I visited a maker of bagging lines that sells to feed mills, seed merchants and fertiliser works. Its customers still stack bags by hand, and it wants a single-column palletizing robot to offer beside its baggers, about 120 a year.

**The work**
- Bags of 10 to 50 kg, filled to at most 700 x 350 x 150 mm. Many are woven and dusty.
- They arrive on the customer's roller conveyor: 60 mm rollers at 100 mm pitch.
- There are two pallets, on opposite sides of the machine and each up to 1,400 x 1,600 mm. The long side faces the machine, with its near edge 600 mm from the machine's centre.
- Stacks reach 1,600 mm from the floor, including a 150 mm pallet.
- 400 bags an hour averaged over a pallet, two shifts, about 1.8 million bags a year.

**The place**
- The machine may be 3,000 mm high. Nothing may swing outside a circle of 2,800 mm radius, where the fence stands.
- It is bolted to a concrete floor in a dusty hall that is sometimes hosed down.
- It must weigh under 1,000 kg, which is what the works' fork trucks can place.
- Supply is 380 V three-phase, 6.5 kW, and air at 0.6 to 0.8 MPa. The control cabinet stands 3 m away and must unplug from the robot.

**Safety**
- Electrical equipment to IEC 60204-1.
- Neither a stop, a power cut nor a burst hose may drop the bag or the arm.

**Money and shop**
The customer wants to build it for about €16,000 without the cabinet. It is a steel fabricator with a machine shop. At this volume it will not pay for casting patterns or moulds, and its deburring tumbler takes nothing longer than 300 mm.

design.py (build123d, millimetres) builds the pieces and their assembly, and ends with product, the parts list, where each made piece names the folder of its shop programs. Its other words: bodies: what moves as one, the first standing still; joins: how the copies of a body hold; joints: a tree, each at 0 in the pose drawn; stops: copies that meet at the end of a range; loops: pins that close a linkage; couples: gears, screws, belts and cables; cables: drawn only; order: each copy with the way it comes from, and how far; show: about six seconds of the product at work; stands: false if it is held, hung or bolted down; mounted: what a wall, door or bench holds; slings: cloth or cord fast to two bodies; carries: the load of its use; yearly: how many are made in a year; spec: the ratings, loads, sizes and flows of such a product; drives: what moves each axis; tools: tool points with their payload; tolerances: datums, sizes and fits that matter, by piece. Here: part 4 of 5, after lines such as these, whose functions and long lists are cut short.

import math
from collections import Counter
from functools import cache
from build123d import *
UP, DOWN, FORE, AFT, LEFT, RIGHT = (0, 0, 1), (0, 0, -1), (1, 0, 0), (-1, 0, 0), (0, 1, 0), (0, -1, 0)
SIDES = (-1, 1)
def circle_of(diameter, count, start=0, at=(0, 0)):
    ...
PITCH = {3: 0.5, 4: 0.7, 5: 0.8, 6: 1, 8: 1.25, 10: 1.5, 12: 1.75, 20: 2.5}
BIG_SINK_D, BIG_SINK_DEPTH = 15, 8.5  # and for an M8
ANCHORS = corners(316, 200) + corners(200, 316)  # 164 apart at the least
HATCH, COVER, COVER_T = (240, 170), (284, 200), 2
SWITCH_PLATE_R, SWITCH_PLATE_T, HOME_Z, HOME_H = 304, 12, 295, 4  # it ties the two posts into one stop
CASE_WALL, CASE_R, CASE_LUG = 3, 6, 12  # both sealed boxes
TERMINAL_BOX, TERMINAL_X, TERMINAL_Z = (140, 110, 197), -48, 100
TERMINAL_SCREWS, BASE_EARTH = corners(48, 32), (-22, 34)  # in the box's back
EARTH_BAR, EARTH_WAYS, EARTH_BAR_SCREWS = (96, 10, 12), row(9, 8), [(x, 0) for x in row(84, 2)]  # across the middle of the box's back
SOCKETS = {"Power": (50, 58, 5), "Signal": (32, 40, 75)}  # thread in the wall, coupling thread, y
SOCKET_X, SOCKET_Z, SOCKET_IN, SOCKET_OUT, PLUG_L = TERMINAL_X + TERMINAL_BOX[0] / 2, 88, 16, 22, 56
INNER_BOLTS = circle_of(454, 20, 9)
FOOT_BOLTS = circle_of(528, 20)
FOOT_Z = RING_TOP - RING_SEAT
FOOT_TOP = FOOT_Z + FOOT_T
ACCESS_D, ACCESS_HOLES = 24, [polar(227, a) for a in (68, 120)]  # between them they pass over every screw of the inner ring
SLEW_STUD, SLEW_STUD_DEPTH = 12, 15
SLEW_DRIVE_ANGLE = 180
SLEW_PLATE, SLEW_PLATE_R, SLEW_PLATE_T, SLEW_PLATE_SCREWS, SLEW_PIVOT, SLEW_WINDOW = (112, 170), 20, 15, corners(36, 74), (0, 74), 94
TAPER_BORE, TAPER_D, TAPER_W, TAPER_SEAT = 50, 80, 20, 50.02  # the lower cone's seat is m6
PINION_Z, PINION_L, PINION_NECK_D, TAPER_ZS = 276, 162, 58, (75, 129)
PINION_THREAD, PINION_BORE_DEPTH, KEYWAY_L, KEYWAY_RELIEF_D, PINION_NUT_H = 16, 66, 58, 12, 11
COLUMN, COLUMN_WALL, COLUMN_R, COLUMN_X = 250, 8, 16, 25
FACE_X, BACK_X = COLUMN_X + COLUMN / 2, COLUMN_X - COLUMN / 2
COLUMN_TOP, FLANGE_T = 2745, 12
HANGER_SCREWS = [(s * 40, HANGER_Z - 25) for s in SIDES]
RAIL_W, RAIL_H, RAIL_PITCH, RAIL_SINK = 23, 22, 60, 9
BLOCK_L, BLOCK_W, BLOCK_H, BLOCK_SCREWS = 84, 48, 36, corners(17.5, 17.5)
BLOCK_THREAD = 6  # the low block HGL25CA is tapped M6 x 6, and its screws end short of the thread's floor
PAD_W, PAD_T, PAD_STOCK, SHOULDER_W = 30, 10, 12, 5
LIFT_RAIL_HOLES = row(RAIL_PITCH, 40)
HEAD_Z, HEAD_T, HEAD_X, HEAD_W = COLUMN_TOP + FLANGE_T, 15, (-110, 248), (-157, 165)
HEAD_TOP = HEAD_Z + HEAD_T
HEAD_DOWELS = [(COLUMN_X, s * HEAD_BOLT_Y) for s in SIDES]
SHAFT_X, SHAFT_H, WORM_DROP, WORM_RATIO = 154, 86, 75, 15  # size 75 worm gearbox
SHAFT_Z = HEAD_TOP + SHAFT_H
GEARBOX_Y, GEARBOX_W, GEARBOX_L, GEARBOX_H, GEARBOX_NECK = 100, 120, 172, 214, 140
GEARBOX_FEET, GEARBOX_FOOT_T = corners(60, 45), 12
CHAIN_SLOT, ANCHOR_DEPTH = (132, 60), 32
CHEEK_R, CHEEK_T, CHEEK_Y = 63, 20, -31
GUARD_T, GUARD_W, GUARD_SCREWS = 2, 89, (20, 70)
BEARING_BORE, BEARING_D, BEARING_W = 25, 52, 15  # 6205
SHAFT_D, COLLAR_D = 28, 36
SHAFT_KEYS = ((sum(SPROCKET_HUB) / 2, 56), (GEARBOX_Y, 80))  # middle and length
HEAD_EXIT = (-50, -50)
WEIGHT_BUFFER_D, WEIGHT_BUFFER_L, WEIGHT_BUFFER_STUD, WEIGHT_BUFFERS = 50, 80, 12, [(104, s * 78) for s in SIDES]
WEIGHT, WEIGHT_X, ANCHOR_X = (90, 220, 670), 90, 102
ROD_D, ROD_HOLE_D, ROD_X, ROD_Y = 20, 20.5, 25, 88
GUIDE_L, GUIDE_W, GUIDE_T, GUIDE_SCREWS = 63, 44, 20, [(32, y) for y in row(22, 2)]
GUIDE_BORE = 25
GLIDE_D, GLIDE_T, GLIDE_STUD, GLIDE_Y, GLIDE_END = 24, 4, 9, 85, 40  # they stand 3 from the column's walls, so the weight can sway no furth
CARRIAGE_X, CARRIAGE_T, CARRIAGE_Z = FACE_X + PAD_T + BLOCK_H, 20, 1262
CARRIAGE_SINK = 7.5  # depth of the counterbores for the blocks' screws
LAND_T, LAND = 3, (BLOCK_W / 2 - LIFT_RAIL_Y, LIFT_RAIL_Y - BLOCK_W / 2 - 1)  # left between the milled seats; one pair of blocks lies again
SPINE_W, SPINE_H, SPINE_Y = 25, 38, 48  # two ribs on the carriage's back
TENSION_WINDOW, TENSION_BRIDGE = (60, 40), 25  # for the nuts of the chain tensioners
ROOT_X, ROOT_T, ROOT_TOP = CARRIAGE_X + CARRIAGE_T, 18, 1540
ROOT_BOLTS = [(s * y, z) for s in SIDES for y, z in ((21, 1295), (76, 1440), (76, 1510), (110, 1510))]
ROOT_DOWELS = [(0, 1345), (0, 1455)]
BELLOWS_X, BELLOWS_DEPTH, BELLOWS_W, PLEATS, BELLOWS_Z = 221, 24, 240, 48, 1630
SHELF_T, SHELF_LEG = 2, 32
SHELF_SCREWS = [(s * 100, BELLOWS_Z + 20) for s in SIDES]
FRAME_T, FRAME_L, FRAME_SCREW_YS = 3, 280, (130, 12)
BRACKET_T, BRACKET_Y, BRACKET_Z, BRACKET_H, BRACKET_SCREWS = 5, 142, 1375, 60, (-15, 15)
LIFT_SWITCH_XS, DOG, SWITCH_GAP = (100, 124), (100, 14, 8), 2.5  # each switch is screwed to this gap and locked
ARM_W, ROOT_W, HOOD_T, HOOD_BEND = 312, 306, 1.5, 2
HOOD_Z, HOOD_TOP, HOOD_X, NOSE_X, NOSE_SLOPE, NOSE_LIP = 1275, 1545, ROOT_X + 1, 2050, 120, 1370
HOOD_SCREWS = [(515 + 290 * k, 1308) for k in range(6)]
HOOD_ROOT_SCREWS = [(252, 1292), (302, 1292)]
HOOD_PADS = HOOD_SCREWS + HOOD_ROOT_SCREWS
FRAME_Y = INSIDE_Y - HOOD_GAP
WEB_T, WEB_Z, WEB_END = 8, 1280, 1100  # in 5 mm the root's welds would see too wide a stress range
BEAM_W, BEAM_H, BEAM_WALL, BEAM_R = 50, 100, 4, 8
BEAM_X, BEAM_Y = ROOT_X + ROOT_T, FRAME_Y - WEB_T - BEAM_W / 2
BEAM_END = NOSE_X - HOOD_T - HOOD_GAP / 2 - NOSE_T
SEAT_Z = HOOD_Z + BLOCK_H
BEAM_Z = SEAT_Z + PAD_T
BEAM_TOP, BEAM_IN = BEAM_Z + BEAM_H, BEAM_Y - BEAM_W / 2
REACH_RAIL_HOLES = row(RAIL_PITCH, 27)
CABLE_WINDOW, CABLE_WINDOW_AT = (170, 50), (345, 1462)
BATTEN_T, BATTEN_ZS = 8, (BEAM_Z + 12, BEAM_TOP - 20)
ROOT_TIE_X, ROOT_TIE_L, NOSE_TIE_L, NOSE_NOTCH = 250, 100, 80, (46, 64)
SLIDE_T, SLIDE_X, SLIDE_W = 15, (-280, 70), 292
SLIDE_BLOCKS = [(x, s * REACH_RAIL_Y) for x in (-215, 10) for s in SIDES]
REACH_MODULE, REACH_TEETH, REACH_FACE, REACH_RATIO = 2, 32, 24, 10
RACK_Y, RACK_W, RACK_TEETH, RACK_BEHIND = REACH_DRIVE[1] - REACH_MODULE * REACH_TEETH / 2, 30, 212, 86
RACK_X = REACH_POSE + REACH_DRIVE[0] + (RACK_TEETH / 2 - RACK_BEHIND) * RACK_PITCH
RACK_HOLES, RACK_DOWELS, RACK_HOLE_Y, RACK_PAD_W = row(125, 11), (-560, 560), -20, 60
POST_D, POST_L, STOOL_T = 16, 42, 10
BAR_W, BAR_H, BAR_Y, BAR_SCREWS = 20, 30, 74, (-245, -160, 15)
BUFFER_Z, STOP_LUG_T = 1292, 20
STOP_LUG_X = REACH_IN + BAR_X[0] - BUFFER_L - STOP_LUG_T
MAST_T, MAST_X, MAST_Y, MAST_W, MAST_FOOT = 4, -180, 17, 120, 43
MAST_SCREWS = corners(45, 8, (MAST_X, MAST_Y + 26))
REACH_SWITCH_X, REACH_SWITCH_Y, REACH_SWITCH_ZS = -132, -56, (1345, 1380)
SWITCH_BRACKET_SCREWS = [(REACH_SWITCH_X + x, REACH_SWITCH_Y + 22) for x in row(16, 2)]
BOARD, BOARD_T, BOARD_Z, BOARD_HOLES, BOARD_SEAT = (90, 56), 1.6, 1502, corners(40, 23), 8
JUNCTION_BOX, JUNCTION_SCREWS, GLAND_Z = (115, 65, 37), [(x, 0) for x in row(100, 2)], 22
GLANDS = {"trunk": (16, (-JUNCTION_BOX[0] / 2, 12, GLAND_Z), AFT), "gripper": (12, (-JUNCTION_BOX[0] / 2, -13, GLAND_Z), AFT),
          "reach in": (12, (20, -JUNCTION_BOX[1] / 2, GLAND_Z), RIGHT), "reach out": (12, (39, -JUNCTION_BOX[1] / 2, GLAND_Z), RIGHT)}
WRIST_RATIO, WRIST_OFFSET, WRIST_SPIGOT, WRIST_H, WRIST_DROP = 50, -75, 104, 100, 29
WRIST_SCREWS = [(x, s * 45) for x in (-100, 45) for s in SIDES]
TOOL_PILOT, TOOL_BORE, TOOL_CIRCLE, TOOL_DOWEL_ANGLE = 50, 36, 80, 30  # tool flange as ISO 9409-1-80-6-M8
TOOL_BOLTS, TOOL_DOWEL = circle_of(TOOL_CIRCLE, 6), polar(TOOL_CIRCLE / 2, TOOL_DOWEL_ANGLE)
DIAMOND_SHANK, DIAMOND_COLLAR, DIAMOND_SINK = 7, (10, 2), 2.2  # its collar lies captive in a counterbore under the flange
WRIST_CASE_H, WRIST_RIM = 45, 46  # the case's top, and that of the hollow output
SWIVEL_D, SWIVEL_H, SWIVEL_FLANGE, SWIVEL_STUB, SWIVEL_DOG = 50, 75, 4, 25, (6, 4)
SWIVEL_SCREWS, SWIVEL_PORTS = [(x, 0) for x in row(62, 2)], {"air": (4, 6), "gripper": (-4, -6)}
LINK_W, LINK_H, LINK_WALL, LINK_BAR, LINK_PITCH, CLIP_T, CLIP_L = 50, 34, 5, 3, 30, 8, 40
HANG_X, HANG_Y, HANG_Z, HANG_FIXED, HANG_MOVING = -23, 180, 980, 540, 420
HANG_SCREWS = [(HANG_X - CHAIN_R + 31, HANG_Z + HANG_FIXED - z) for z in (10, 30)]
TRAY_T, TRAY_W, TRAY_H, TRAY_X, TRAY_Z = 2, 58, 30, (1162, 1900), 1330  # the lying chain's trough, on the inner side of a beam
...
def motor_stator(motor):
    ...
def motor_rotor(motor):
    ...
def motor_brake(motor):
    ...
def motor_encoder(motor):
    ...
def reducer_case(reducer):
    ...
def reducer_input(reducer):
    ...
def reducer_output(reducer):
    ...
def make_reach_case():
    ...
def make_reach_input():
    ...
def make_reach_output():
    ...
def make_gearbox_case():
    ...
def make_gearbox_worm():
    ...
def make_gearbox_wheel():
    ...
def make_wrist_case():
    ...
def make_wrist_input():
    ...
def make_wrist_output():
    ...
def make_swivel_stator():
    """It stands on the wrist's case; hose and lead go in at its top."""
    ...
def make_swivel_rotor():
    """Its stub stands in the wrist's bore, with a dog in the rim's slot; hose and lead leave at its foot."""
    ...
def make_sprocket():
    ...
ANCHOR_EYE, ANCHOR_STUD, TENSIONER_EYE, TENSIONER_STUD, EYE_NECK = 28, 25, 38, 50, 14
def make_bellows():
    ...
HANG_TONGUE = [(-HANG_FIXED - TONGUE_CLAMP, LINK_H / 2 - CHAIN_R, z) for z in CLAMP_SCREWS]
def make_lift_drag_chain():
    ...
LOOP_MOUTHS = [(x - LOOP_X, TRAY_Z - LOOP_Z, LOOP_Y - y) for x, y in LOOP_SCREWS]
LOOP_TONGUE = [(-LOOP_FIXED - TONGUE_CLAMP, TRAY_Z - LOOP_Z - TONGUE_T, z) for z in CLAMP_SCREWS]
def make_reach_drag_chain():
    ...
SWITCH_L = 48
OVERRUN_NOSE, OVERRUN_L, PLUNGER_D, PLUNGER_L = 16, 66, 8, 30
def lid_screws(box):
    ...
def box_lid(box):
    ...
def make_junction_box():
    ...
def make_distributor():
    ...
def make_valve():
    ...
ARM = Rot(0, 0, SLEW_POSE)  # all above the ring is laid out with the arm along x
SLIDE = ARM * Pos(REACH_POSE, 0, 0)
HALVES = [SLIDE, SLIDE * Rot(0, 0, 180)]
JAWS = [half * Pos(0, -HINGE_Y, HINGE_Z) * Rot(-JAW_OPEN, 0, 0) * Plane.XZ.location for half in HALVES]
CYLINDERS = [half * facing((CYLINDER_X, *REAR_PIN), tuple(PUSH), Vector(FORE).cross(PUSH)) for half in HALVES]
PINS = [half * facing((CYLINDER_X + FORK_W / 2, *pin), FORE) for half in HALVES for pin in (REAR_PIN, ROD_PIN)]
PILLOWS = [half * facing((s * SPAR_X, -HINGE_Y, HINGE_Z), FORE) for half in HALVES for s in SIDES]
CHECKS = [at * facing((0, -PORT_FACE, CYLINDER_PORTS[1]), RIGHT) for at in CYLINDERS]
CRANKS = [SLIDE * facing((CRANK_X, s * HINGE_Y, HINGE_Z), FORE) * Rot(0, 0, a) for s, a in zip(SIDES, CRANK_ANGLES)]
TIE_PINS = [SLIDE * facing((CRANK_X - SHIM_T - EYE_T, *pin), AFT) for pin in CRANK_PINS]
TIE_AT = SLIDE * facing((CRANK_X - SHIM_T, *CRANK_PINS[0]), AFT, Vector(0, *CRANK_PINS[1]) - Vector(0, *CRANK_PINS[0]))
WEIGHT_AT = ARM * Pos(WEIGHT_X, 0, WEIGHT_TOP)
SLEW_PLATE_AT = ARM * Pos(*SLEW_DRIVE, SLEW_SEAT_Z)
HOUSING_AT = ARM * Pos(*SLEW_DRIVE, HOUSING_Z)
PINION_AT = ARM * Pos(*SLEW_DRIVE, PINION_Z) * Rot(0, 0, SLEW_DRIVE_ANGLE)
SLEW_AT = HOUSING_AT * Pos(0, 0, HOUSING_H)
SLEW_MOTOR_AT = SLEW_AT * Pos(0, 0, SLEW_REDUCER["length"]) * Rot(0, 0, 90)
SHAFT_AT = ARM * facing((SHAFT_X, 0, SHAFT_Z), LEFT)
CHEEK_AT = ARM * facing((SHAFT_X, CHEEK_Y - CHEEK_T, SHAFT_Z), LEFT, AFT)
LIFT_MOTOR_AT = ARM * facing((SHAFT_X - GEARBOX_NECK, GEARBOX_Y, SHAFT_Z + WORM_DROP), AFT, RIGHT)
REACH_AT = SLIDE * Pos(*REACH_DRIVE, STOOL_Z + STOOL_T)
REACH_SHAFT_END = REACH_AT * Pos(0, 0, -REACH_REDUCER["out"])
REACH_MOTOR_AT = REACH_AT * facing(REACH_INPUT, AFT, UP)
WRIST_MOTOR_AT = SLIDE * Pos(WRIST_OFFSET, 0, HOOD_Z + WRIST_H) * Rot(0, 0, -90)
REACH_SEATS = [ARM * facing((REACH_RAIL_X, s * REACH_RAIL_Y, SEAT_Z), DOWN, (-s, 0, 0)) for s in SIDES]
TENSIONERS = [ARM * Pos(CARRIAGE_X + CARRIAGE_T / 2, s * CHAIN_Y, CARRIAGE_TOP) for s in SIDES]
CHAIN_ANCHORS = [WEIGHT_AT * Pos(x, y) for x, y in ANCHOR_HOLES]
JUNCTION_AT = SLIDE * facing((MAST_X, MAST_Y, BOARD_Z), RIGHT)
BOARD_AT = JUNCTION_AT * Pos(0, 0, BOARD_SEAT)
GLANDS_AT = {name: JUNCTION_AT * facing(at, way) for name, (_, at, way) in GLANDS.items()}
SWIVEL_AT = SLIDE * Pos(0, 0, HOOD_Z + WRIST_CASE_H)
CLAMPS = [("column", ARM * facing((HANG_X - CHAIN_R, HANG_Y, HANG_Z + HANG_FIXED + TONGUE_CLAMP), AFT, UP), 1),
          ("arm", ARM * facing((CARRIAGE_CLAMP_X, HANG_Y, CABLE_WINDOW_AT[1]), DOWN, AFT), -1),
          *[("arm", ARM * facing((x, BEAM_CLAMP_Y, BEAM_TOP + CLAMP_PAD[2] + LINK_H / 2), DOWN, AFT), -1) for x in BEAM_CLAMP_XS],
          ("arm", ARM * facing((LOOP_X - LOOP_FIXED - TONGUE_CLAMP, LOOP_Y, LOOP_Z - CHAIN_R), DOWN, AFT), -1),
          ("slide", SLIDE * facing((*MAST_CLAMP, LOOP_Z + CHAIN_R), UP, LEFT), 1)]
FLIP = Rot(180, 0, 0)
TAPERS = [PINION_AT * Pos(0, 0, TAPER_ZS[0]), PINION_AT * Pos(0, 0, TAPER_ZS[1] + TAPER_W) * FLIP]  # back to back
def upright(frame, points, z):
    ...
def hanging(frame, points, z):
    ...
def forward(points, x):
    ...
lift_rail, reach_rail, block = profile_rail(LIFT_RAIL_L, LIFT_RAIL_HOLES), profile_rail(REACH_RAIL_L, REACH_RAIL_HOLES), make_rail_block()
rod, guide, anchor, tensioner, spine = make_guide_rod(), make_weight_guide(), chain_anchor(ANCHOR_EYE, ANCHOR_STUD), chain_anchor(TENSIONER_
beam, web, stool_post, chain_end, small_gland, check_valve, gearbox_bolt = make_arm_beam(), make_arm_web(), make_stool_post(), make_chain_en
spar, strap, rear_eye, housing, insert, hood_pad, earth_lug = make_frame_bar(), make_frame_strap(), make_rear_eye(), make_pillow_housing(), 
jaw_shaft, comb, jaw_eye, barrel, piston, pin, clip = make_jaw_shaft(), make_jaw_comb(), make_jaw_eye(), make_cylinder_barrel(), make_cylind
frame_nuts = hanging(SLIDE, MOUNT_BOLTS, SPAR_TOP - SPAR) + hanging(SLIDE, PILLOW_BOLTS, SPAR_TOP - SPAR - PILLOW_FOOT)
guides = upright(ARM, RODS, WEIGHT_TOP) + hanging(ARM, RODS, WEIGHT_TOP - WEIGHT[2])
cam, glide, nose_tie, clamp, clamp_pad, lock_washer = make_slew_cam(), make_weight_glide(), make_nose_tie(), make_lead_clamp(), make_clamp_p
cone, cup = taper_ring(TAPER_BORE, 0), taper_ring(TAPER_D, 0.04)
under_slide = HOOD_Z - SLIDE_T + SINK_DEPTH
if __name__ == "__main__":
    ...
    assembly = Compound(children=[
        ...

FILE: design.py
        *[ARM * facing((BACK_X - COVER_T, y, z), AFT) * button_screw(5, 10) for y, z in HATCH_SCREWS],  # Hatch screw

        SLEW_AT * reducer_case(SLEW_REDUCER),  # Slew reducer case-1
        SLEW_AT * Rot(0, 0, 90) * reducer_input(SLEW_REDUCER),  # Slew reducer input-1
        SLEW_AT * Rot(0, 0, SLEW_DRIVE_ANGLE) * reducer_output(SLEW_REDUCER),  # Slew reducer output-1
        *[at * cap_screw(10, 120) for at in hanging(SLEW_PLATE_AT, SLEW_SCREWS, 0)],  # Slew reducer screw
        SLEW_PLATE_AT * make_slew_plate(),  # Slew plate-1
        SLEW_PLATE_AT * Pos(*SLEW_PIVOT, -17) * sleeve(0, 10, 30),  # Slew dowel-1
        *[at * sleeve(10.5, 20, 2) for at in upright(SLEW_PLATE_AT, SLEW_PLATE_SCREWS, SLEW_PLATE_T)],  # Slew plate washer
        *[at * cap_screw(10, 35) for at in upright(SLEW_PLATE_AT, SLEW_PLATE_SCREWS, SLEW_PLATE_T + 2)],  # Slew plate screw
        HOUSING_AT * make_pinion_housing(),  # Pinion housing-1
        PINION_AT * make_slew_pinion(),  # Slew pinion-1
        *[at * cone for at in TAPERS],  # Taper inner ring
        *[at * cup for at in TAPERS],  # Taper outer ring
        PINION_AT * Pos(0, 0, TAPER_ZS[1] + TAPER_W) * make_pinion_nut(),  # Pinion nut-1
        SLEW_MOTOR_AT * motor_housing(SLEW_MOTOR),  # Slew motor housing-1
        SLEW_MOTOR_AT * motor_stator(SLEW_MOTOR),  # Slew motor stator-1
        SLEW_MOTOR_AT * motor_rotor(SLEW_MOTOR),  # Slew motor rotor-1
        SLEW_MOTOR_AT * motor_brake(SLEW_MOTOR),  # Slew motor brake-1
        SLEW_MOTOR_AT * motor_encoder(SLEW_MOTOR),  # Slew motor encoder-1
        *[at * cap_screw(8, 25) for at in upright(SLEW_MOTOR_AT, motor_bolts(SLEW_MOTOR), MOTOR_FLANGE)],  # Slew motor screw

        *[at * rod for at in upright(ARM, RODS, FOOT_TOP)],  # Guide rod
        *[at * cap_screw(8, 35) for at in hanging(ARM, RODS, FOOT_Z)],  # Rod screw
        WEIGHT_AT * make_counterweight(),  # Counterweight-1
        *[WEIGHT_AT * facing(at, way) * glide for way, mouths in GLIDE_MOUTHS.items() for at in mouths],  # Weight glide
        *[at * guide for at in guides],  # Weight guide
        *[at * sleeve(ROD_D + 0.1, GUIDE_BORE + 0.04, GUIDE_T) for at in guides],  # Guide bush
        *[at * button_screw(8, 35) for at in upright(WEIGHT_AT, GUIDE_HOLES, GUIDE_T)],  # Guide screw
        *[at * button_screw(8, 35) for at in hanging(WEIGHT_AT, GUIDE_HOLES, -WEIGHT[2] - GUIDE_T)],  # Guide screw
        *[at * anchor for at in CHAIN_ANCHORS],  # Chain anchor
        *[at * hex_nut(10) for at in CHAIN_ANCHORS],  # Chain anchor nut
        *[at * tensioner for at in TENSIONERS],  # Chain tensioner
        *[at * Pos(0, 0, z) * hex_nut(10) for z in (0, -TENSION_BRIDGE - NUT_H[10], -TENSION_BRIDGE - 2 * NUT_H[10]) for at in TENSIONERS],  # Tensioner nut

        *[at * sleeve(0, 8, 24) for at in upright(ARM, HEAD_DOWELS, COLUMN_TOP + 1)],  # Head dowel
        ARM * Pos(0, 0, HEAD_Z) * make_head_plate(),  # Head plate-1
        *[at * cap_screw(12, 45) for at in hanging(ARM, HEAD_NUTS, COLUMN_TOP)],  # Head bolt
        *[at * lock_nut(12) for at in upright(ARM, HEAD_NUTS, HEAD_TOP)],  # Head nut
        ARM * Pos(*HEAD_SCREW, COLUMN_TOP) * FLIP * cap_screw(12, 25),  # Head screw-1
        ARM * Pos(*HEAD_EXIT, HEAD_TOP) * grommet(HEAD_T),  # Head grommet-1
        ARM * facing((SHAFT_X, GEARBOX_Y, SHAFT_Z), RIGHT) * make_gearbox_case(),  # Lift gearbox case-1
        LIFT_MOTOR_AT * make_gearbox_worm(),  # Lift gearbox worm-1
        SHAFT_AT * Pos(0, 0, GEARBOX_Y) * make_gearbox_wheel(),  # Lift gearbox wheel-1
        *[at * gearbox_bolt for at in hanging(ARM, GEARBOX_BOLTS, HEAD_Z)],  # Gearbox bolt
        SHAFT_AT * make_sprocket_shaft(),  # Sprocket shaft-1
        SHAFT_AT * facing((SHAFT_D / 2 - KEYSEAT, 0, SHAFT_KEYS[0][0]), FORE, UP) * parallel_key(SHAFT_KEYS[0][1]),  # Sprocket key-1
        SHAFT_AT * facing((SHAFT_D / 2 - KEYSEAT, 0, SHAFT_KEYS[1][0]), FORE, UP) * parallel_key(SHAFT_KEYS[1][1]),  # Gearbox key-1
        SHAFT_AT * Pos(0, 0, GEARBOX_Y + GEARBOX_W / 2) * make_end_washer(),  # End washer-1
        SHAFT_AT * Pos(0, 0, GEARBOX_Y + GEARBOX_W / 2 + WASHER_T) * cap_screw(12, 20),  # End screw-1
        SHAFT_AT * make_sprocket(),  # Sprocket-1
        SHAFT_AT * Pos(0, 0, CHEEK_Y) * make_shaft_spacer(),  # Shaft spacer-1
        SHAFT_AT * Pos(0, 0, CHEEK_Y - BEARING_W) * sleeve(BEARING_BORE, 33.6, BEARING_W),  # Bearing inner ring-1
        SHAFT_AT * Pos(0, 0, CHEEK_Y - BEARING_W) * sleeve(33.7, BEARING_D, BEARING_W),  # Bearing outer ring-1
        CHEEK_AT * make_bearing_cheek(),  # Bearing cheek-1
        *[at * cap_screw(8, 30) for at in hanging(ARM, CHEEK_FEET, HEAD_Z)],  # Cheek screw
        CHEEK_AT * make_sprocket_guard(),  # Sprocket guard-1
        *[CHEEK_AT * facing((s * (CHEEK_R + GUARD_T), h - SHAFT_H, CHEEK_T / 2), (s, 0, 0)) * button_screw(5, 10) for s in SIDES for h in GUARD_SCREWS],  # Guard screw
        LIFT_MOTOR_AT * motor_housing(LIFT_MOTOR),  # Lift motor housing-1
        LIFT_MOTOR_AT * motor_stator(LIFT_MOTOR),  # Lift motor stator-1
        LIFT_MOTOR_AT * motor_rotor(LIFT_MOTOR),  # Lift motor rotor-1
        LIFT_MOTOR_AT * motor_brake(LIFT_MOTOR),  # Lift motor brake-1
        LIFT_MOTOR_AT * motor_encoder(LIFT_MOTOR),  # Lift motor encoder-1
        *[at * cap_screw(8, 25) for at in upright(LIFT_MOTOR_AT, motor_bolts(LIFT_MOTOR), MOTOR_FLANGE)],  # Lift motor screw

        *[ARM * facing((FACE_X + PAD_T, y, z), FORE, UP) * block for y, z in LIFT_BLOCKS],  # Rail block
        *[at * block for at in hanging(SLIDE, SLIDE_BLOCKS, SEAT_Z)],  # Rail block
        ARM * facing((CARRIAGE_X, 0, CARRIAGE_Z), FORE) * make_carriage(),  # Carriage-1
        *[ARM * Pos(CARRIAGE_X - LAND_T - SPINE_H / 2, s * SPINE_Y, CARRIAGE_Z) * spine for s in SIDES],  # Carriage rib
        *[at * cap_screw(6, 18) for at in forward(LIFT_BLOCK_SCREWS, ROOT_X - CARRIAGE_SINK)],  # Carriage screw
        *[at * sleeve(0, 10, 30) for at in forward(ROOT_DOWELS, CARRIAGE_X + 3)],  # Arm dowel
        ARM * Pos(ROOT_X, BRACKET_Y, BRACKET_Z) * make_chain_bracket(),  # Chain bracket-1
        *[ARM * facing((ROOT_X - CARRIAGE_T / 2, BRACKET_Y + BRACKET_T, BRACKET_Z + z), LEFT) * button_screw(6, 16) for z in BRACKET_SCREWS],  # Bracket screw
        ARM * facing((HANG_X, HANG_Y, HANG_Z), RIGHT, DOWN) * make_lift_drag_chain(),  # Lift drag chain-1
        ARM * facing((BRACKET_X, HANG_Y, HANG_CLIP_Z), FORE, UP) * chain_end,  # Drag chain end-1
        SLIDE * Pos(LOOP_CLIP_X, LOOP_Y, MAST_TOP) * chain_end,  # Drag chain end-2
        ARM * facing((LOOP_X, LOOP_Y, LOOP_Z), RIGHT) * make_reach_drag_chain(),  # Reach drag chain-1
        *[ARM * facing((x, COLUMN / 2 + 4, z), LEFT) * button_screw(5, 10) for x, z in HANG_SCREWS],  # Lift chain screw
        *[at * button_screw(4, 6) for at in hanging(ARM, LOOP_SCREWS, TRAY_Z - TRAY_T)],  # Reach chain screw
        *[at * button_screw(5, 10) for at in forward([(HANG_Y + y, HANG_CLIP_Z) for y in CLIP_SCREWS], BRACKET_X + BRACKET_T)],  # Chain end screw
        *[SLIDE * Pos(LOOP_CLIP_X, LOOP_Y + y, MAST_TOP + MAST_T) * button_screw(5, 10) for y in CLIP_SCREWS],  # Chain end screw
        *[at * clamp for _, at, _ in CLAMPS],  # Lead clamp
        *[at * facing((0, y, s * LINK_H / 2), (0, 0, s)) * cap_screw(4, 40) for _, at, s in CLAMPS for y in CLAMP_SCREWS],  # Lead clamp screw
        ARM * Pos(ROOT_X, 0, BELLOWS_Z) * make_bellows_shelf(),  # Bellows shelf-1
        *[at * button_screw(5, 10) for at in forward(SHELF_SCREWS, ROOT_X + SHELF_T)],  # Shelf screw
        ARM * Pos(BELLOWS_X, 0, BELLOWS_Z) * make_bellows(),  # Bellows-1
        ARM * Pos(BELLOWS_X + BELLOWS_DEPTH / 2, 0, HEAD_Z - FRAME_T) * make_bellows_frame(),  # Bellows frame-1
        *[at * button_screw(5, 10) for at in hanging(ARM, FRAME_SCREWS, HEAD_Z - FRAME_T)],  # Frame screw

        ARM * facing((ROOT_X, 0, CARRIAGE_Z), FORE) * make_arm_root(),  # Arm root-1
        *[at * cap_screw(12, 35) for at in forward(ROOT_BOLTS, BEAM_X)],  # Arm screw
        *[ARM * Pos(BEAM_X, s * BEAM_Y, BEAM_Z + BEAM_H / 2) * beam for s in SIDES],  # Arm beam
        ARM * Pos(ROOT_TIE_X, 0, BATTEN_ZS[0]) * make_root_tie(),  # Root tie-1
        *[ARM * Pos(BEAM_END - NOSE_TIE_L, 0, z) * nose_tie for z in BATTEN_ZS],  # Nose tie
        *[ARM * Pos(x, BEAM_CLAMP_Y, BEAM_TOP) * clamp_pad for x in BEAM_CLAMP_XS],  # Clamp pad
        ARM * Pos(TRAY_X[0], LOOP_Y, TRAY_Z) * make_chain_tray(),  # Chain tray-1
        *[ARM * facing((BEAM_X, y, WEB_Z), RIGHT) * web for y in (WEB_T - FRAME_Y, FRAME_Y)],  # Arm web
        *[ARM * facing((x, s * FRAME_Y, z), (0, s, 0)) * hood_pad for s in SIDES for x, z in HOOD_PADS],  # Hood pad
        ARM * facing((CABLE_WINDOW_AT[0], FRAME_Y, CABLE_WINDOW_AT[1]), LEFT) * make_window_grommet(),  # Window grommet-1
        ARM * facing((BEAM_END, 0, HOOD_Z), FORE) * make_nose_plate(),  # Nose plate-1
        ARM * facing((STOP_LUG_X, BAR_Y, BUFFER_Z), FORE) * make_stop_lug(),  # Stop lug-1
        REACH_SEATS[0] * Pos(0, 0, -PAD_T) * make_rack_pad(),  # Rack pad-1
        REACH_SEATS[1] * Pos(0, 0, -PAD_T) * make_reach_pad(),  # Reach pad-1
        *[seat * reach_rail for seat in REACH_SEATS],  # Reach rail
        *[seat * Pos(x, 0, RAIL_H - RAIL_SINK) * cap_screw(6, 20) for seat in REACH_SEATS for x in REACH_RAIL_HOLES],  # Reach rail screw
        ARM * Pos(RACK_X, RACK_Y, SEAT_Z - REACH_FACE) * make_rack(),  # Rack-1
        *[at * cap_screw(6, 25) for at in hanging(ARM, [(RACK_X + x, RACK_Y + RACK_HOLE_Y) for x in RACK_HOLES], SEAT_Z - REACH_FACE + 7)],  # Rack screw
        *[ARM * Pos(RACK_X + x, RACK_Y + RACK_HOLE_Y, SEAT_Z - 21) * sleeve(0, 6, 30) for x in RACK_DOWELS],  # Rack dowel
        ARM * Pos(HOOD_X, 0, HOOD_Z) * make_hood(),  # Hood-1
        ARM * facing((HOOD_X, ARM_W / 2, HOOD_Z), RIGHT) * make_hood_side(),  # Hood side-1
        *[ARM * facing((x, s * ARM_W / 2, z), (0, s, 0)) * button_screw(5, 10) for s in SIDES for x, z in HOOD_SCREWS],  # Hood screw
        *[ARM * facing((x, s * ARM_W / 2, z), (0, s, 0)) * cap_screw(6, 10) for s in SIDES for x, z in HOOD_ROOT_SCREWS],  # Hood root screw

        SLIDE * Pos(0, 0, HOOD_Z) * make_slide_plate(),  # Slide plate-1
        *[at * cap_screw(6, 14) for at in hanging(SLIDE, SLIDE_BLOCK_SCREWS, under_slide)],  # Slide screw
        SLIDE * Pos(0, BAR_Y, HOOD_Z) * make_stop_bar(),  # Stop bar-1
        *[at * cap_screw(6, 20) for at in hanging(SLIDE, [(x, BAR_Y) for x in BAR_SCREWS], under_slide)],  # Bar screw

        SLIDE * Pos(MAST_X, MAST_Y, HOOD_Z) * make_chain_mast(),  # Chain mast-1
        *[at * cap_screw(6, 16) for at in hanging(SLIDE, MAST_SCREWS, under_slide)],  # Mast screw
        SLIDE * Pos(REACH_SWITCH_X, REACH_SWITCH_Y, HOOD_Z) * make_switch_bracket(),  # Switch bracket-1
        *[at * cap_screw(6, 16) for at in hanging(SLIDE, SWITCH_BRACKET_SCREWS, under_slide)],  # Switch bracket screw
        JUNCTION_AT * make_junction_box(),  # Junction box-1
        *[at * button_screw(4, 8) for at in upright(JUNCTION_AT, JUNCTION_SCREWS, CASE_WALL)],  # Junction screw
        JUNCTION_AT * Pos(0, 0, JUNCTION_BOX[2]) * box_lid(JUNCTION_BOX),  # Junction lid-1
        *[at * button_screw(4, 10) for at in upright(JUNCTION_AT, lid_screws(JUNCTION_BOX), JUNCTION_BOX[2] + CASE_WALL)],  # Lid screw
        GLANDS_AT["trunk"] * gland(16),  # Trunk gland-1
        *[GLANDS_AT[name] * small_gland for name in ("gripper", "reach in", "reach out")],  # Small gland
        BOARD_AT * make_terminal_board(),  # Terminal board-1
        *[at * button_screw(3, 6) for at in upright(BOARD_AT, BOARD_HOLES, BOARD_T)],  # Board screw
        *[at * stool_post for at in upright(SLIDE, SLIDE_POSTS, HOOD_Z)],  # Stool post
        REACH_AT * Pos(0, 0, -STOOL_T) * make_drive_stool(),  # Drive stool-1
        *[at * cap_screw(8, 60) for at in hanging(SLIDE, SLIDE_POSTS, HOOD_Z - SLIDE_T + BIG_SINK_DEPTH)],  # Stool screw
        REACH_AT * make_reach_case(),  # Reach reducer case-1
        REACH_MOTOR_AT * make_reach_input(),  # Reach reducer input-1
        REACH_AT * make_reach_output(),  # Reach reducer output-1
        *[at * button_screw(6, 16) for at in hanging(REACH_AT, STOOL_SCREWS, -STOOL_T)],  # Reach reducer screw
        REACH_SHAFT_END * make_reach_pinion(),  # Reach pinion-1
        REACH_SHAFT_END * FLIP * make_pinion_washer(),  # Pinion washer-1
        REACH_SHAFT_END * FLIP * Pos(0, 0, SMALL_WASHER_T) * cap_screw(6, 16),  # Pinion screw-1
        REACH_MOTOR_AT * motor_housing(REACH_MOTOR),  # Reach motor housing-1
        REACH_MOTOR_AT * motor_stator(REACH_MOTOR),  # Reach motor stator-1
        REACH_MOTOR_AT * motor_rotor(REACH_MOTOR),  # Reach motor rotor-1
        REACH_MOTOR_AT * motor_brake(REACH_MOTOR),  # Reach motor brake-1
        REACH_MOTOR_AT * motor_encoder(REACH_MOTOR),  # Reach motor encoder-1
        *[at * cap_screw(6, 20) for at in upright(REACH_MOTOR_AT, motor_bolts(REACH_MOTOR), MOTOR_FLANGE)],  # Reach motor screw
        SLIDE * Pos(0, 0, HOOD_Z) * make_wrist_case(),  # Wrist reducer case-1
        WRIST_MOTOR_AT * Pos(0, 0, -WRIST_H) * make_wrist_input(),  # Wrist reducer input-1
        SLIDE * Pos(0, 0, HOOD_Z) * make_wrist_output(),  # Wrist reducer output-1
        *[at * cap_screw(6, 20) for at in hanging(SLIDE, WRIST_SCREWS, under_slide)],  # Wrist reducer screw
        SWIVEL_AT * make_swivel_stator(),  # Swivel stator-1
        SWIVEL_AT * make_swivel_rotor(),  # Swivel rotor-1
        *[at * cap_screw(4, 10) for at in upright(SWIVEL_AT, SWIVEL_SCREWS, SWIVEL_FLANGE)],  # Swivel screw
        WRIST_MOTOR_AT * motor_housing(WRIST_MOTOR),  # Wrist motor housing-1
        WRIST_MOTOR_AT * motor_stator(WRIST_MOTOR),  # Wrist motor stator-1
        WRIST_MOTOR_AT * motor_rotor(WRIST_MOTOR),  # Wrist motor rotor-1
        WRIST_MOTOR_AT * motor_brake(WRIST_MOTOR),  # Wrist motor brake-1
        WRIST_MOTOR_AT * motor_encoder(WRIST_MOTOR),  # Wrist motor encoder-1
        *[at * cap_screw(5, 20) for at in upright(WRIST_MOTOR_AT, motor_bolts(WRIST_MOTOR), MOTOR_FLANGE)],  # Wrist motor screw

        SLIDE * Pos(0, 0, SPAR_TOP) * make_mount_plate(),  # Mount plate-1
        SLIDE * Pos(*TOOL_DOWEL, MOUNT_TOP - DIAMOND_SINK) * Rot(0, 0, TOOL_DOWEL_ANGLE) * make_diamond_pin(),  # Tool dowel-1
        *[at * cap_screw(8, 20) for at in hanging(SLIDE, TOOL_BOLTS, SPAR_TOP)],  # Tool screw
        *[half * facing((CYLINDER_X - EYE_T / 2, REAR_PIN_Y, SPAR_TOP), FORE, RIGHT) * rear_eye for half in HALVES],  # Rear eye
        *[SLIDE * Pos(s * SPAR_X, 0, SPAR_TOP - SPAR / 2) * spar for s in SIDES],  # Frame bar
        *[at * hex_bolt(8, 65) for at in upright(SLIDE, MOUNT_BOLTS, MOUNT_TOP)],  # Mount bolt
        *[half * Pos(0, -HINGE_Y, SPAR_TOP) * strap for half in HALVES],  # Frame strap
        *[at * housing for at in PILLOWS],  # Pillow housing
        *[at * insert for at in PILLOWS],  # Pillow insert
        *[at * hex_bolt(8, 70) for at in upright(SLIDE, PILLOW_BOLTS, SPAR_TOP + STRAP_T)],  # Pillow bolt
        *[at * sleeve(8.4, 16, 1.6) for at in frame_nuts],  # Frame washer
        *[at * Pos(0, 0, 1.6) * lock_nut(8) for at in frame_nuts],  # Frame nut
        *[jaw * facing((0, 0, 0), way, UP) * jaw_shaft for jaw, way in zip(JAWS, (FORE, AFT))],  # Jaw shaft
        *[jaw * Pos(0, 0, JAW_FLAT) * comb for jaw in JAWS],  # Jaw comb
        *[jaw * facing((CYLINDER_X - EYE_T / 2, -JAW_EYE_AT, JAW_FLAT), FORE, RIGHT) * jaw_eye for jaw in JAWS],  # Jaw eye
        *[jaw * Pos(x, 0, JAW_FLAT + COMB_T) * button_screw(8, 25) for jaw in JAWS for x in JAW_SCREWS],  # Comb screw
        *[at * barrel for at in CYLINDERS],  # Cylinder barrel
        *[at * piston for at in CYLINDERS],  # Cylinder rod
        *[at * check_valve for at in CHECKS],  # Check valve
        CRANKS[0] * make_right_crank(),  # Right crank-1
        CRANKS[1] * make_left_crank(),  # Left crank-1
        *[at * facing(mouth, way, UP) * FLIP * sleeve(3.6, CROSS_PIN_D, CRANK_HUB_D) for at, mouth, way in zip(CRANKS, CROSS_PIN_MOUTHS, CROSS_PIN_WAYS)],  # Cross pin
        TIE_AT * make_jaw_link(),  # Jaw link-1
        *[at * Pos(0, 0, -EYE_T - SHIM_T) * sleeve(PIN_D, 18, SHIM_T) for at in TIE_PINS],  # Link shim
        *[at * Pos(0, 0, -(FORK_W + EYE_T) / 2) * sleeve(PIN_D, BUSH_D + 0.04, EYE_T) for at in PINS],  # Eye bush
        *[at * Pos(0, 0, -EYE_T) * sleeve(PIN_D, BUSH_D + 0.04, EYE_T) for at in TIE_PINS],  # Eye bush
        *[at * pin for at in PINS + TIE_PINS],  # Cylinder pin
        *[at * Pos(0, 0, -CLIP_AT - 1.1) * Rot(0, 0, 90) * clip for at in PINS + TIE_PINS],  # Pin clip
        SLIDE * Pos(0, DISTRIBUTOR_Y, SPAR_TOP) * make_distributor(),  # Distributor-1
        *[at * cap_screw(4, 30) for at in hanging(SLIDE, DISTRIBUTOR_HOLES, SPAR_TOP - DISTRIBUTOR[2])],  # Distributor screw
        SLIDE * Pos(0, VALVE_Y, SPAR_TOP) * make_valve(),  # Valve-1
        *[at * cap_screw(4, 35) for at in hanging(SLIDE, VALVE_HOLES, SPAR_TOP - VALVE_H)],  # Valve screw
    ])


# ---------------------------------------------------------------- product

ORANGE, SLATE, WHITE, DARK, BLACK, SILVER = "#ea6224 paint", "#39424e paint", "#e9ecee paint", "#3a3d3f paint", "#1b1c1e paint", "#d5d8da paint"
S235, S355, DC01, C45, CRMO, ALUMINIUM = "mild steel S235", "structural steel S355", "steel DC01", "steel C45", "alloy steel 42CrMo4", "aluminium 6061-T6"
PIECES, COPIES, BODIES = {}, {}, {"base": []}


def listed(name, on, entry):
    """on: the body of its one copy, or the copies' bodies with their counts, in the assembly's order."""
    PIECES[name], COPIES[name] = entry, []
    for body, count in [(on, 1)] if isinstance(on, str) else on:
        for _ in range(count):
            COPIES[name].append(f"{name}-{len(COPIES[name]) + 1}")
            BODIES.setdefault(body, []).append(COPIES[name][-1])


def made(name, on, material, finish, count=1, **more):
    listed(name, [(on, count)] if isinstance(on, str) else on, {"folder": name.lower().replace(" ", "_"), "material": material, "finish": finish, **more})


def bought(name, on, what, count=1, **more):
    listed(name, [(on, count)] if isinstance(on, str) else on, {"bought": what, **more})


def thread(d, start, end, male=False, pitch=None):
    return {"male": male, "d": d, "pitch": pitch or PITCH[d], "from": list(start), "to": list(end)}


def taps(d, points, z0, z1):
    return [thread(d, (x, y, z0), (x, y, z1)) for x, y in points]


def seat_taps(motor, z, at=(0, 0)):
    return taps(motor["screw"], motor_bolts(motor, at), z, z - 2 * motor["screw"] - 2)


LARGE_SERVO = {"housing": 0.2, "stator": 0.42, "rotor": 0.2, "brake": 0.15, "encoder": 0.03}
SMALL_SERVO = {"housing": 0.23, "stator": 0.3, "rotor": 0.2, "brake": 0.23, "encoder": 0.04}


def servo(axis, on, what, kg, shares):
    """A servo's parts, with their shares of its catalogue mass."""
    for part, share in shares.items():
        look = {"stator": ("copper", "copper"), "rotor": ("steel", "steel"), "brake": ("steel", BLACK), "encoder": ("PBT-GF30", "black plastic")}.get(part, ("aluminium", BLACK))
        bought(f"{axis} motor {part}", f"{axis.lower()} rotor" if part == "rotor" else on, what, material=look[0], finish=look[1], grams=round(1000 * kg * share))


def gearhead(axis, on, reducer, motor_taps, what, case, hub, output):
    """A reducer's parts, with their grams."""
    bought(f"{axis} reducer case", on, what, material="steel", finish="aluminium", grams=case,
           threads=motor_taps + taps(reducer["screw"], circle_of(reducer["circle"], 4, 45), 0, reducer["thread"]))
    bought(f"{axis} reducer input", f"{axis.lower()} rotor", what, material="steel", finish="steel", grams=hub)
    bought(f"{axis} reducer output", f"{axis.lower()} pinion", what, material="steel", finish="steel", grams=output, threads=taps(reducer["end"], [(0, 0)], 0.5 - reducer["out"], 2.5 * reducer["end"] - reducer["out"]))


BOTH_JAWS = lambda count: [("right jaw", count), ("left jaw", count)]

# Every screw that has no lock nut is set with medium threadlocker; those of the earth lugs, whose threads must conduct, have serrated lock washers instead.
made("Floor plate", "base", S235, SLATE)
made("Base wall", "base", S235, SLATE, 3)
made("Service wall", "base", S235, SLATE)
made("Base rib", "base", S235, SLATE, 8)
made("Base top", "base", S235, SLATE)
made("Stop post", "base", S355, SLATE, 2)
made("Switch plate", "base", S235, SLATE, threads=[thread(12, (x, y, 0), (x, y, SWITCH_PLATE_T), pitch=1) for x, y in SWITCH_PLATE_HOLES])
made("Plug panel", "base", S235, SLATE)
made("Service cover", "base", DC01, SLATE)
bought("Anchor stud", "base", "bonded floor anchor M20", len(ANCHORS), material="steel", finish="zinc steel", threads=[thread(20, (0, 0, 45), (0, 0, 0), True)])
bought("Anchor washer", "base", "ISO7089 M20", len(ANCHORS))
bought("Anchor nut", "base", "ISO4032 M20", len(ANCHORS))
TERMINALS, JUNCTION = "aluminium terminal box 200 x 140 x 110, IP65, with gasketed lid", "junction box 115 x 65 x 40, IP65, with gasketed clear lid"
lid_taps = lambda box: taps(4, lid_screws(box), box[2], box[2] - CASE_LUG)
bought("Terminal box", "base", TERMINALS, material="aluminium", finish="aluminium", threads=lid_taps(TERMINAL_BOX))
bought("Terminal lid", "base", TERMINALS, material="aluminium", finish="aluminium")
bought("Lid screw", [("base", 4), ("slide", 4)], "ISO7380 M4x10")
bought("Panel screw", "base", "ISO4762 M6x10", len(TERMINAL_SCREWS))
bought("Box grip", "base", "multi-cable grommet 100 x 3, IP65, with strain relief for 17 leads", material="rubber EPDM", finish="black rubber")
for kind, poles, grams in (("Power", "630 V, 12 poles of 40 A, 8 poles of 16 A and earth", 420), ("Signal", "55 poles, 60 V 5 A", 180)):
    wall_thread, coupling, _ = SOCKETS[kind]
    bought(f"{kind} socket", "base", f"keyed round panel socket M{coupling}, {poles}", material="zinc", finish="nickel", grams=grams,
           threads=[thread(wall_thread, (0, 0, -SOCKET_IN), (0, 0, 0), True, 1.5), thread(coupling, (0, 0, SOCKET_OUT), (0, 0, 4), True, 1.5)])
    bought(f"{kind} plug", "base", f"keyed round cable plug M{coupling} with gland, {poles}", material="zinc", finish="nickel", grams=round(1.4 * grams),
           threads=[thread(coupling, (0, 0, -14), (0, 0, 0), pitch=1.5)])
    bought(f"{kind} socket nut", "base", f"lock nut M{wall_thread}x1.5", material="brass", finish="nickel", threads=[thread(wall_thread, (0, 0, 0), (0, 0, 6), pitch=1.5)])
bought("Base grommet", "base", "cable grommet 64 x 8", material="rubber EPDM", finish="black rubber")
EARTHED = [("base", 1), ("column", 1), ("arm", 1)]  # each lug lies on bare metal
bought("Earth lug", EARTHED, "crimp ring lug M5 for 4 mm2", material="copper", finish="nickel")
bought("Earth lock washer", EARTHED, "serrated lock washer DIN 6798 A 5.3", material="spring steel", finish="zinc steel")
bought("Earth screw", EARTHED, "ISO4762 M5x12", finish="zinc steel")
bought("Earth bar", "base", "brass earth bar 96 x 10 x 12, 8 terminals for 6 mm2 with self-locking screws", material="brass", finish="brass")
bought("Earth bar screw", "base", "ISO4762 M4x20", len(EARTH_BAR_SCREWS), finish="zinc steel")
bought("Filter regulator", "base", "air filter regulator G1/4, 1 MPa, with gauge", material="aluminium", finish="grey paint", grams=320)
bought("Dump valve", "base", "3/2 safety exhaust valve G1/4, 24 V 3 W, normally venting, with silencer", material="aluminium", finish="grey paint", grams=260)
bought("Pressure switch", "base", "pressure switch 24 V, set to 0.5 MPa, on a G1/4 outlet block", material="aluminium", finish="grey paint", grams=130)
bought("Air unit screw", "base", "ISO4762 M4x45", len(AIR_SCREWS))
bought("Cable grip", "base", "multi-cable grommet 100 x 20, with strain relief for 14 leads", material="rubber EPDM", finish="black rubber")
bought("Cover screw", "base", "ISO7380 M5x10", 4)
bought("Proximity switch", [("base", 1), ("arm", 2), ("slide", 2)], "inductive proximity switch M12x1, 24 V PNP, 4 mm", material="brass", finish="nickel", grams=30, threads=[thread(12, (0, 0, 0), (0, 0, SWITCH_L - 6), True, 1)])
OVERRUN = "roller plunger safety switch M12x1, IP67, 2 positive-opening break contacts 24 V 2 A, opening at 2 of 6 mm travel"
bought("Over-travel switch", "base", OVERRUN, material="brass", finish="nickel", grams=40, threads=[thread(12, (0, 0, OVERRUN_NOSE), (0, 0, OVERRUN_L - 6), True, 1)])
bought("Over-travel plunger", "base", OVERRUN, material="steel", finish="steel", grams=10)
bought("Switch nut", [("base", 2), ("arm", 2), ("slide", 2)], "ISO4035 M12x1")

RING = "four-point ball slewing ring 570 x 404 x 72, inner teeth module 4 x 103"
bought("Inner ring", "base", RING, material="steel", finish="steel", grams=23400)
bought("Ring balls", "base", RING, material="steel", finish="steel", grams=1650)
bought("Outer ring", "column", RING, material="steel", finish="#c4ccd3 paint", grams=28400,
       threads=taps(12, FOOT_BOLTS, OUTER_H, OUTER_H - 26) + [thread(8, HOME_MOUTH, Vector(HOME_MOUTH) - Vector(HOME_WAY) * 13)])
bought("Ring seal", "column", RING, material="rubber NBR", finish="black rubber", grams=40)
bought("Ring screw", "base", "ISO4762 M12x65", len(INNER_BOLTS))
bought("Home target", "column", "ISO7380 M8x10")
made("Foot", "column", S235, ORANGE)
bought("Foot bolt", "column", "ISO4017 M12x40", len(FOOT_BOLTS))
made("Stop ear", "column", S355, ORANGE)
made("Stop heel", "column", S355, ORANGE)
made("Slew cam", "column", S235, "zinc steel", 2)
bought("Cam washer", "column", "ISO7089 M6", len(CAM_SCREWS))
bought("Cam screw", "column", "ISO4762 M6x20", len(CAM_SCREWS))
# Loaded and fully out, the arm carries 460 J at 70 degrees a second. Should switch and drive both fail, a buffer takes it all, with about 30 kN
bought("Slew buffer", "column", "elastomer crash buffer 80 x 50, 500 J in 28 of stroke, with M10 stud", 2, material="TPU", finish="black rubber", grams=200, threads=[thread(10, (0, 0, 0), (0, 0, -SLEW_STUD), True)])
bought("Access plug", "column", "blanking plug 24 x 20", len(ACCESS_HOLES), material="rubber EPDM", finish="black rubber")
bought("Grease nipple", "column", "grease nipple DIN 71412 A M6", 2, material="steel", finish="zinc steel", threads=[thread(6, (0, 0, 0), (0, 0, -NIPPLE_THREAD), True)])
made("Column", "column", S235, ORANGE)
made("Gusset", "column", S235, ORANGE, 2)
made("Rear lug", "column", S235, ORANGE, 2)
made("Top flange", "column", S235, ORANGE)
made("Lift pad", "column", S235, ORANGE, 2)
made("Limit dog", [("column", 2), ("arm", 2)], S235, ORANGE)
bought("Lift rail", "column", "profile rail HGR25 x 2380", 2, material="steel", finish="steel", grams=7640)
bought("Lift rail screw", "column", "ISO4762 M6x20", 2 * len(LIFT_RAIL_HOLES))
bought("Buffer", [("column", 2), ("slide", 2)], "polyurethane buffer 30 x 40 with M8 stud", material="TPU", finish="black rubber", grams=45, threads=[thread(8, (0, 0, 0), (0, 0, -9), True)])
# Running down at full speed with its bag, the arm brings 200 J to the pair, with the motor's rotor and its own fall
bought("Weight buffer", "column", "cellular polyurethane buffer 50 x 80, 180 J in 50 of stroke, with M10 stud", len(WEIGHT_BUFFERS), material="TPU", finish="black rubber", grams=110,
       threads=[thread(10, (0, 0, 0), (0, 0, -WEIGHT_BUFFER_STUD), True)])
bought("Column grommet", "column", "cable grommet 45 x 8", 2, material="rubber EPDM", finish="black rubber")
made("Cable shelf", "column", S235, "zinc steel")
bought("Shelf grip", "column", "multi-cable grommet 80 x 4, with strain relief for 14 leads", material="rubber EPDM", finish="black rubber")
bought("Cable shelf screw", "column", "ISO7380 M6x16", len(HANGER_SCREWS))
made("Column cover", "column", DC01, ORANGE)
bought("Hatch screw", "column", "ISO7380 M5x10", len(HATCH_SCREWS))

TAPER = "taper roller bearing 32010, 50 x 80 x 20, 61 kN"
gearhead("Slew", "column", SLEW_REDUCER, seat_taps(SLEW_MOTOR, SLEW_REDUCER["length"]), "planetary reducer size 115, 30:1, 310 Nm rated, 550 Nm accelerating", 5850, 450, 2700)
bought("Slew reducer screw", "column", "ISO4762 M10x120", len(SLEW_SCREWS))
made("Slew plate", "column", S235, DARK)
bought("Slew dowel", "column", "ISO2338 10x30")
bought("Slew plate washer", "column", "ISO7089 M10", len(SLEW_PLATE_SCREWS))
bought("Slew plate screw", "column", "ISO4762 M10x35", len(SLEW_PLATE_SCREWS))
made("Pinion housing", "column", C45, DARK)
made("Slew pinion", "slew pinion", CRMO, "blackened steel", threads=[thread(TAPER_BORE, (0, 0, PINION_L), (0, 0, PINION_L - PINION_THREAD), True, 1.5)])
bought("Taper inner ring", "slew pinion", TAPER, 2, material="steel", finish="steel", grams=230)
bought("Taper outer ring", "column", TAPER, 2, material="steel", finish="steel", grams=140)
bought("Pinion nut", "slew pinion", "self-locking shaft nut M50x1.5", material="steel", finish="steel", threads=[thread(TAPER_BORE, (0, 0, 0), (0, 0, PINION_NUT_H), pitch=1.5)])
servo("Slew", "column", "AC servo motor frame 130, 380 V 2 kW, 9.55 Nm at 2000 rpm, with 24 V brake and absolute encoder", 11.5, LARGE_SERVO)
bought("Slew motor screw", "column", "ISO4762 M8x25", 4)

made("Guide rod", "column", C45, "steel", 2)
bought("Rod screw", "column", "ISO4762 M8x35", 2)
made("Counterweight", "weight", S235, DARK, threads=taps(10, ANCHOR_HOLES, 0, -ANCHOR_DEPTH))
bought("Weight glide", "weight", "nylon glide 24 x 4 with M8 stud", 8, material="PA6", finish="white plastic", threads=[thread(8, (0, 0, 0), (0, 0, -GLIDE_STUD), True)])
made("Weight guide", "weight", ALUMINIUM, "aluminium", 4)
bought("Guide bush", "weight", "self-lubricating bronze bush with graphite plugs, 20 x 25 x 20", 4, material="phosphor bronze", finish="bronze")
bought("Guide screw", "weight", "ISO7380 M8x35", 8)
for name, on, high, stud in (("Chain anchor", "weight", ANCHOR_EYE, ANCHOR_STUD), ("Chain tensioner", "arm", TENSIONER_EYE, TENSIONER_STUD)):
    bought(name, on, f"chain anchor bolt M10 x {high - EYE_NECK + stud} with pin, for roller chain 12B-1", 2, material="steel", finish="blackened steel", threads=[thread(10, (0, 0, high - EYE_NECK), (0, 0, -stud), True)])
bought("Chain anchor nut", "weight", "ISO4032 M10", 2)
bought("Tensioner nut", "arm", "ISO4032 M10", 6)  # they are set so that both chains bear alike

GEARBOX = "worm gearbox size 75, 15:1, hollow shaft 28, 230 Nm"
bought("Head dowel", "column", "ISO2338 8x24", 2)
made("Head plate", "column", S235, WHITE)
bought("Head bolt", "column", "ISO4762 M12x45", len(HEAD_NUTS), finish="zinc steel")
bought("Head nut", "column", "ISO7040 M12", len(HEAD_NUTS))
bought("Head screw", "column", "ISO4762 M12x25", finish="zinc steel")
bought("Head grommet", "column", "cable grommet 45 x 15", material="rubber EPDM", finish="black rubber")
bought("Lift gearbox case", "column", GEARBOX, material="aluminium", finish=SILVER, grams=5600,
       threads=[thread(8, (-GEARBOX_NECK, y, z), (18 - GEARBOX_NECK, y, z)) for y, z in motor_bolts(LIFT_MOTOR, (WORM_DROP, 0))]
       + [thread(10, (x, -SHAFT_H, z), (x, GEARBOX_FOOT_T - SHAFT_H, z)) for x, z in GEARBOX_FEET])
bought("Lift gearbox worm", "lift rotor", GEARBOX, material="steel", finish="steel", grams=1200)
bought("Lift gearbox wheel", "sprocket", GEARBOX, material="phosphor bronze", finish="bronze", grams=2900)
bought("Gearbox bolt", "column", "ISO10642 M10x30", len(GEARBOX_BOLTS))
made("Sprocket shaft", "sprocket", C45, "steel")
bought("Sprocket key", "sprocket", "parallel key DIN 6885 A 8x7x56", material="steel", finish="steel")
bought("Gearbox key", "sprocket", "parallel key DIN 6885 A 8x7x80", material="steel", finish="steel")
made("End washer", "sprocket", S235, "zinc steel")
bought("End screw", "sprocket", "ISO4762 M12x20")
bought("Sprocket", "sprocket", "sprocket for two chains 12B-1, 17 hardened teeth, bore 28 with keyway", material="steel", finish="blackened steel")
made("Shaft spacer", "sprocket", C45, "steel")
bought("Bearing inner ring", "sprocket", "BEARING 6205")
bought("Bearing outer ring", "column", "BEARING 6205")
made("Bearing cheek", "column", S235, WHITE)
bought("Cheek screw", "column", "ISO4762 M8x30", 2)
made("Sprocket guard", "column", DC01, WHITE)
bought("Guard screw", "column", "ISO7380 M5x10", 4, finish="zinc steel")
servo("Lift", "column", "AC servo motor frame 130, 380 V 3 kW, 14.3 Nm at 2000 rpm, with 24 V brake of 12 Nm and absolute encoder", 15, LARGE_SERVO)
bought("Lift motor screw", "column", "ISO4762 M8x25", 4)

bought("Rail block", [("arm", 4), ("slide", 4)], "ball guide block HGL25CA", material="steel", finish="steel", grams=420, threads=taps(6, BLOCK_SCREWS, BLOCK_H, BLOCK_H - BLOCK_THREAD))
made("Carriage", "arm", S355, DARK)
made("Carriage rib", "arm", S355, DARK, 2)
bought("Carriage screw", "arm", "ISO4762 M6x18", len(LIFT_BLOCK_SCREWS))
bought("Arm dowel", "arm", "ISO2338 10x30", 2)
made("Chain bracket", "arm", S235, DARK, threads=[thread(12, (x - ROOT_X, 0, 0), (x - ROOT_X, BRACKET_T, 0), pitch=1) for x in LIFT_SWITCH_XS])
bought("Bracket screw", "arm", "ISO7380 M6x16", 2)
tongue_taps = lambda mouths: [thread(4, (x, y, z), (x, y + TONGUE_T, z)) for x, y, z in mouths]
bought("Lift drag chain", "column", "drag chain 27 x 40, radius 80, 40 links, with dividers and steel fixed foot", material="PA6", finish="black plastic", grams=1150, threads=tongue_taps(HANG_TONGUE))
bought("Drag chain end", [("arm", 1), ("slide", 1)], "moving end bracket for drag chain 27 x 40", material="steel", finish="blackened steel", threads=taps(5, [(0, y) for y in CLIP_SCREWS], 0, 0.2 - CLIP_T))
bought("Reach drag chain", "arm", "drag chain 27 x 40, radius 80, 32 links, with dividers and steel fixed foot", material="PA6", finish="black plastic", grams=930,
       threads=[thread(4, (x, y, z), (x, y + LOOP_FOOT_T, z)) for x, y, z in LOOP_MOUTHS] + tongue_taps(LOOP_TONGUE))
bought("Lift chain screw", "column", "ISO7380 M5x10", 2)
bought("Reach chain screw", "arm", "ISO7380 M4x6", 2)
bought("Chain end screw", [("arm", 2), ("slide", 2)], "ISO7380 M5x10")
bought("Lead clamp", [(body, 1) for body, _, _ in CLAMPS], "two-tier strain relief clamp for drag chain 27 x 40, rubber lined, for 9 leads", material="PA6", finish="black plastic")
bought("Lead clamp screw", [(body, 2) for body, _, _ in CLAMPS], "ISO4762 M4x40")
made("Bellows shelf", "arm", DC01, DARK)
bought("Shelf screw", "arm", "ISO7380 M5x10", 2)
bought("Bellows", "arm", "pleated way cover 240 wide, 48 pleats of coated fabric", material="fabric", finish="#1d1f22 fabric", grams=700, flexible=True)
made("Bellows frame", "column", S235, DARK)
bought("Frame screw", "column", "ISO7380 M5x10", len(FRAME_SCREWS), finish="zinc steel")

made("Arm root", "arm", S235, ORANGE)
bought("Arm screw", "arm", "ISO4762 M12x35", len(ROOT_BOLTS))
made("Arm beam", "arm", S235, ORANGE, 2)
made("Root tie", "arm", S235, ORANGE)
made("Nose tie", "arm", S235, ORANGE, 2)
made("Clamp pad", "arm", S235, ORANGE, len(BEAM_CLAMP_XS))
made("Chain tray", "arm", DC01, ORANGE)
made("Arm web", "arm", S235, ORANGE, 2)
made("Hood pad", "arm", S235, ORANGE, 2 * len(HOOD_PADS))
bought("Window grommet", "arm", "oval cable grommet 170 x 50 x 8", material="rubber EPDM", finish="black rubber")
made("Nose plate", "arm", S355, ORANGE)
made("Stop lug", "arm", S355, ORANGE)
made("Rack pad", "arm", S235, ORANGE)
made("Reach pad", "arm", S235, ORANGE)
bought("Reach rail", "arm", "profile rail HGR25 x 1620", 2, material="steel", finish="steel", grams=5200)
bought("Reach rail screw", "arm", "ISO4762 M6x20", 2 * len(REACH_RAIL_HOLES))
bought("Rack", "arm", "hardened spur rack module 2, 30 x 24 x 1332", material="steel", finish="blackened steel")
bought("Rack screw", "arm", "ISO4762 M6x25", len(RACK_HOLES))
bought("Rack dowel", "arm", "ISO2338 6x30", 2)
made("Hood", "arm", DC01, WHITE)
made("Hood side", "arm", DC01, WHITE)
bought("Hood screw", "arm", "ISO7380 M5x10", 2 * len(HOOD_SCREWS), finish="zinc steel")
bought("Hood root screw", "arm", "ISO4762 M6x10", 2 * len(HOOD_ROOT_SCREWS), finish="blackened steel")

WRIST = "hollow flange-output planetary reducer, 50:1, 60 Nm, with tapered roller bearings"
made("Slide plate", "slide", ALUMINIUM, "aluminium")
bought("Slide screw", "slide", "ISO4762 M6x14", len(SLIDE_BLOCK_SCREWS))
made("Stop bar", "slide", S235, "zinc steel")
bought("Bar screw", "slide", "ISO4762 M6x20", len(BAR_SCREWS))
made("Chain mast", "slide", S235, "zinc steel")
bought("Mast screw", "slide", "ISO4762 M6x16", len(MAST_SCREWS))

made("Switch bracket", "slide", S235, "zinc steel", threads=[thread(12, (x, y, z), (x, y + MAST_T, z), pitch=1) for x, y, z in SWITCH_BRACKET_MOUTHS])
bought("Switch bracket screw", "slide", "ISO4762 M6x16", len(SWITCH_BRACKET_SCREWS))
bought("Junction box", "slide", JUNCTION, material="aluminium", finish="grey paint",
       threads=lid_taps(JUNCTION_BOX) + taps(3, BOARD_HOLES, BOARD_SEAT, 1.5) + [thread(d, at, Vector(at) - Vector(way) * CASE_WALL, pitch=1.5) for d, at, way in GLANDS.values()])
bought("Junction lid", "slide", JUNCTION, material="PC", finish="clear")
bought("Junction screw", "slide", "ISO7380 M4x8", len(JUNCTION_SCREWS))
bought("Trunk gland", "slide", "GLAND M16")
bought("Small gland", "slide", "GLAND M12", 3)
made("Terminal board", "slide", "FR4", "green")
bought("Board screw", "slide", "ISO7045 M3x6", 4)
made("Stool post", "slide", ALUMINIUM, "aluminium", 4)
made("Drive stool", "slide", S235, "zinc steel")
bought("Stool screw", "slide", "ISO4762 M8x60", 4)
gearhead("Reach", "slide", REACH_REDUCER, [thread(6, (REACH_INPUT[0], y, z), (REACH_INPUT[0] + 14, y, z)) for y, z in motor_bolts(REACH_MOTOR, REACH_INPUT[1:])],
         "right-angle hypoid reducer size 80, 10:1, 45 Nm rated, 75 Nm accelerating", 2900, 200, 700)
bought("Reach reducer screw", "slide", "ISO7380 M6x16", 4)
made("Reach pinion", "reach pinion", CRMO, "blackened steel")
made("Pinion washer", "reach pinion", S235, "zinc steel")
bought("Pinion screw", "reach pinion", "ISO4762 M6x16")
servo("Reach", "slide", "AC servo motor frame 80, 220 V 1 kW, 3.18 Nm at 3000 rpm, with 24 V brake of 3.2 Nm and absolute encoder", 3.3, SMALL_SERVO)
bought("Reach motor screw", "slide", "ISO4762 M6x20", 4)
bought("Wrist reducer case", "slide", WRIST, material="aluminium", finish="aluminium", grams=2100,
       threads=seat_taps(WRIST_MOTOR, WRIST_H, (WRIST_OFFSET, 0)) + taps(6, WRIST_SCREWS, 0, 14) + taps(4, SWIVEL_SCREWS, WRIST_CASE_H, WRIST_CASE_H - 8))
bought("Wrist reducer input", "wrist rotor", WRIST, material="steel", finish="steel", grams=600)
bought("Wrist reducer output", "gripper", WRIST, material="steel", finish="steel", grams=2100, threads=taps(8, TOOL_BOLTS, -WRIST_DROP, -16.5))
bought("Wrist reducer screw", "slide", "ISO4762 M6x20", 4)
SWIVEL = "rotary union for one 8 mm air hose, 1 MPa, with slip ring of 6 ways, 24 V 2 A"
bought("Swivel stator", "slide", SWIVEL, material="aluminium", finish="aluminium", grams=300)
bought("Swivel rotor", "gripper", SWIVEL, material="steel", finish="steel", grams=200)
bought("Swivel screw", "slide", "ISO4762 M4x10", len(SWIVEL_SCREWS))
servo("Wrist", "slide", "AC servo motor frame 60, 220 V 400 W, 1.27 Nm at 3000 rpm, with 24 V brake of 1.3 Nm and absolute encoder", 1.6, SMALL_SERVO)
bought("Wrist motor screw", "slide", "ISO4762 M5x20", 4)

PILLOW, CYLINDER = "pillow block ball bearing KP004", "air cylinder 50 x 70, double acting, 1 MPa, with clevises and two reed switches"
made("Mount plate", "gripper", S235, WHITE)
bought("Tool dowel", "gripper", "diamond locating pin 8 x 17 with collar 10 x 2, hardened and ground, shank m6, head 7.97 with lands of 1.6", material="steel", finish="steel")
bought("Tool screw", "gripper", "ISO4762 M8x20", len(TOOL_BOLTS))
made("Rear eye", "gripper", S235, WHITE, 2)
made("Frame bar", "gripper", ALUMINIUM, WHITE, 2)
bought("Mount bolt", "gripper", "ISO4017 M8x65", len(MOUNT_BOLTS))
made("Frame strap", "gripper", S235, WHITE, 2)
bought("Pillow housing", "gripper", PILLOW, 4, material="zinc", finish=SILVER, grams=190)
bought("Pillow insert", BOTH_JAWS(2), PILLOW, material="steel", finish="steel", grams=70)
bought("Pillow bolt", "gripper", "ISO4017 M8x70", len(PILLOW_BOLTS))
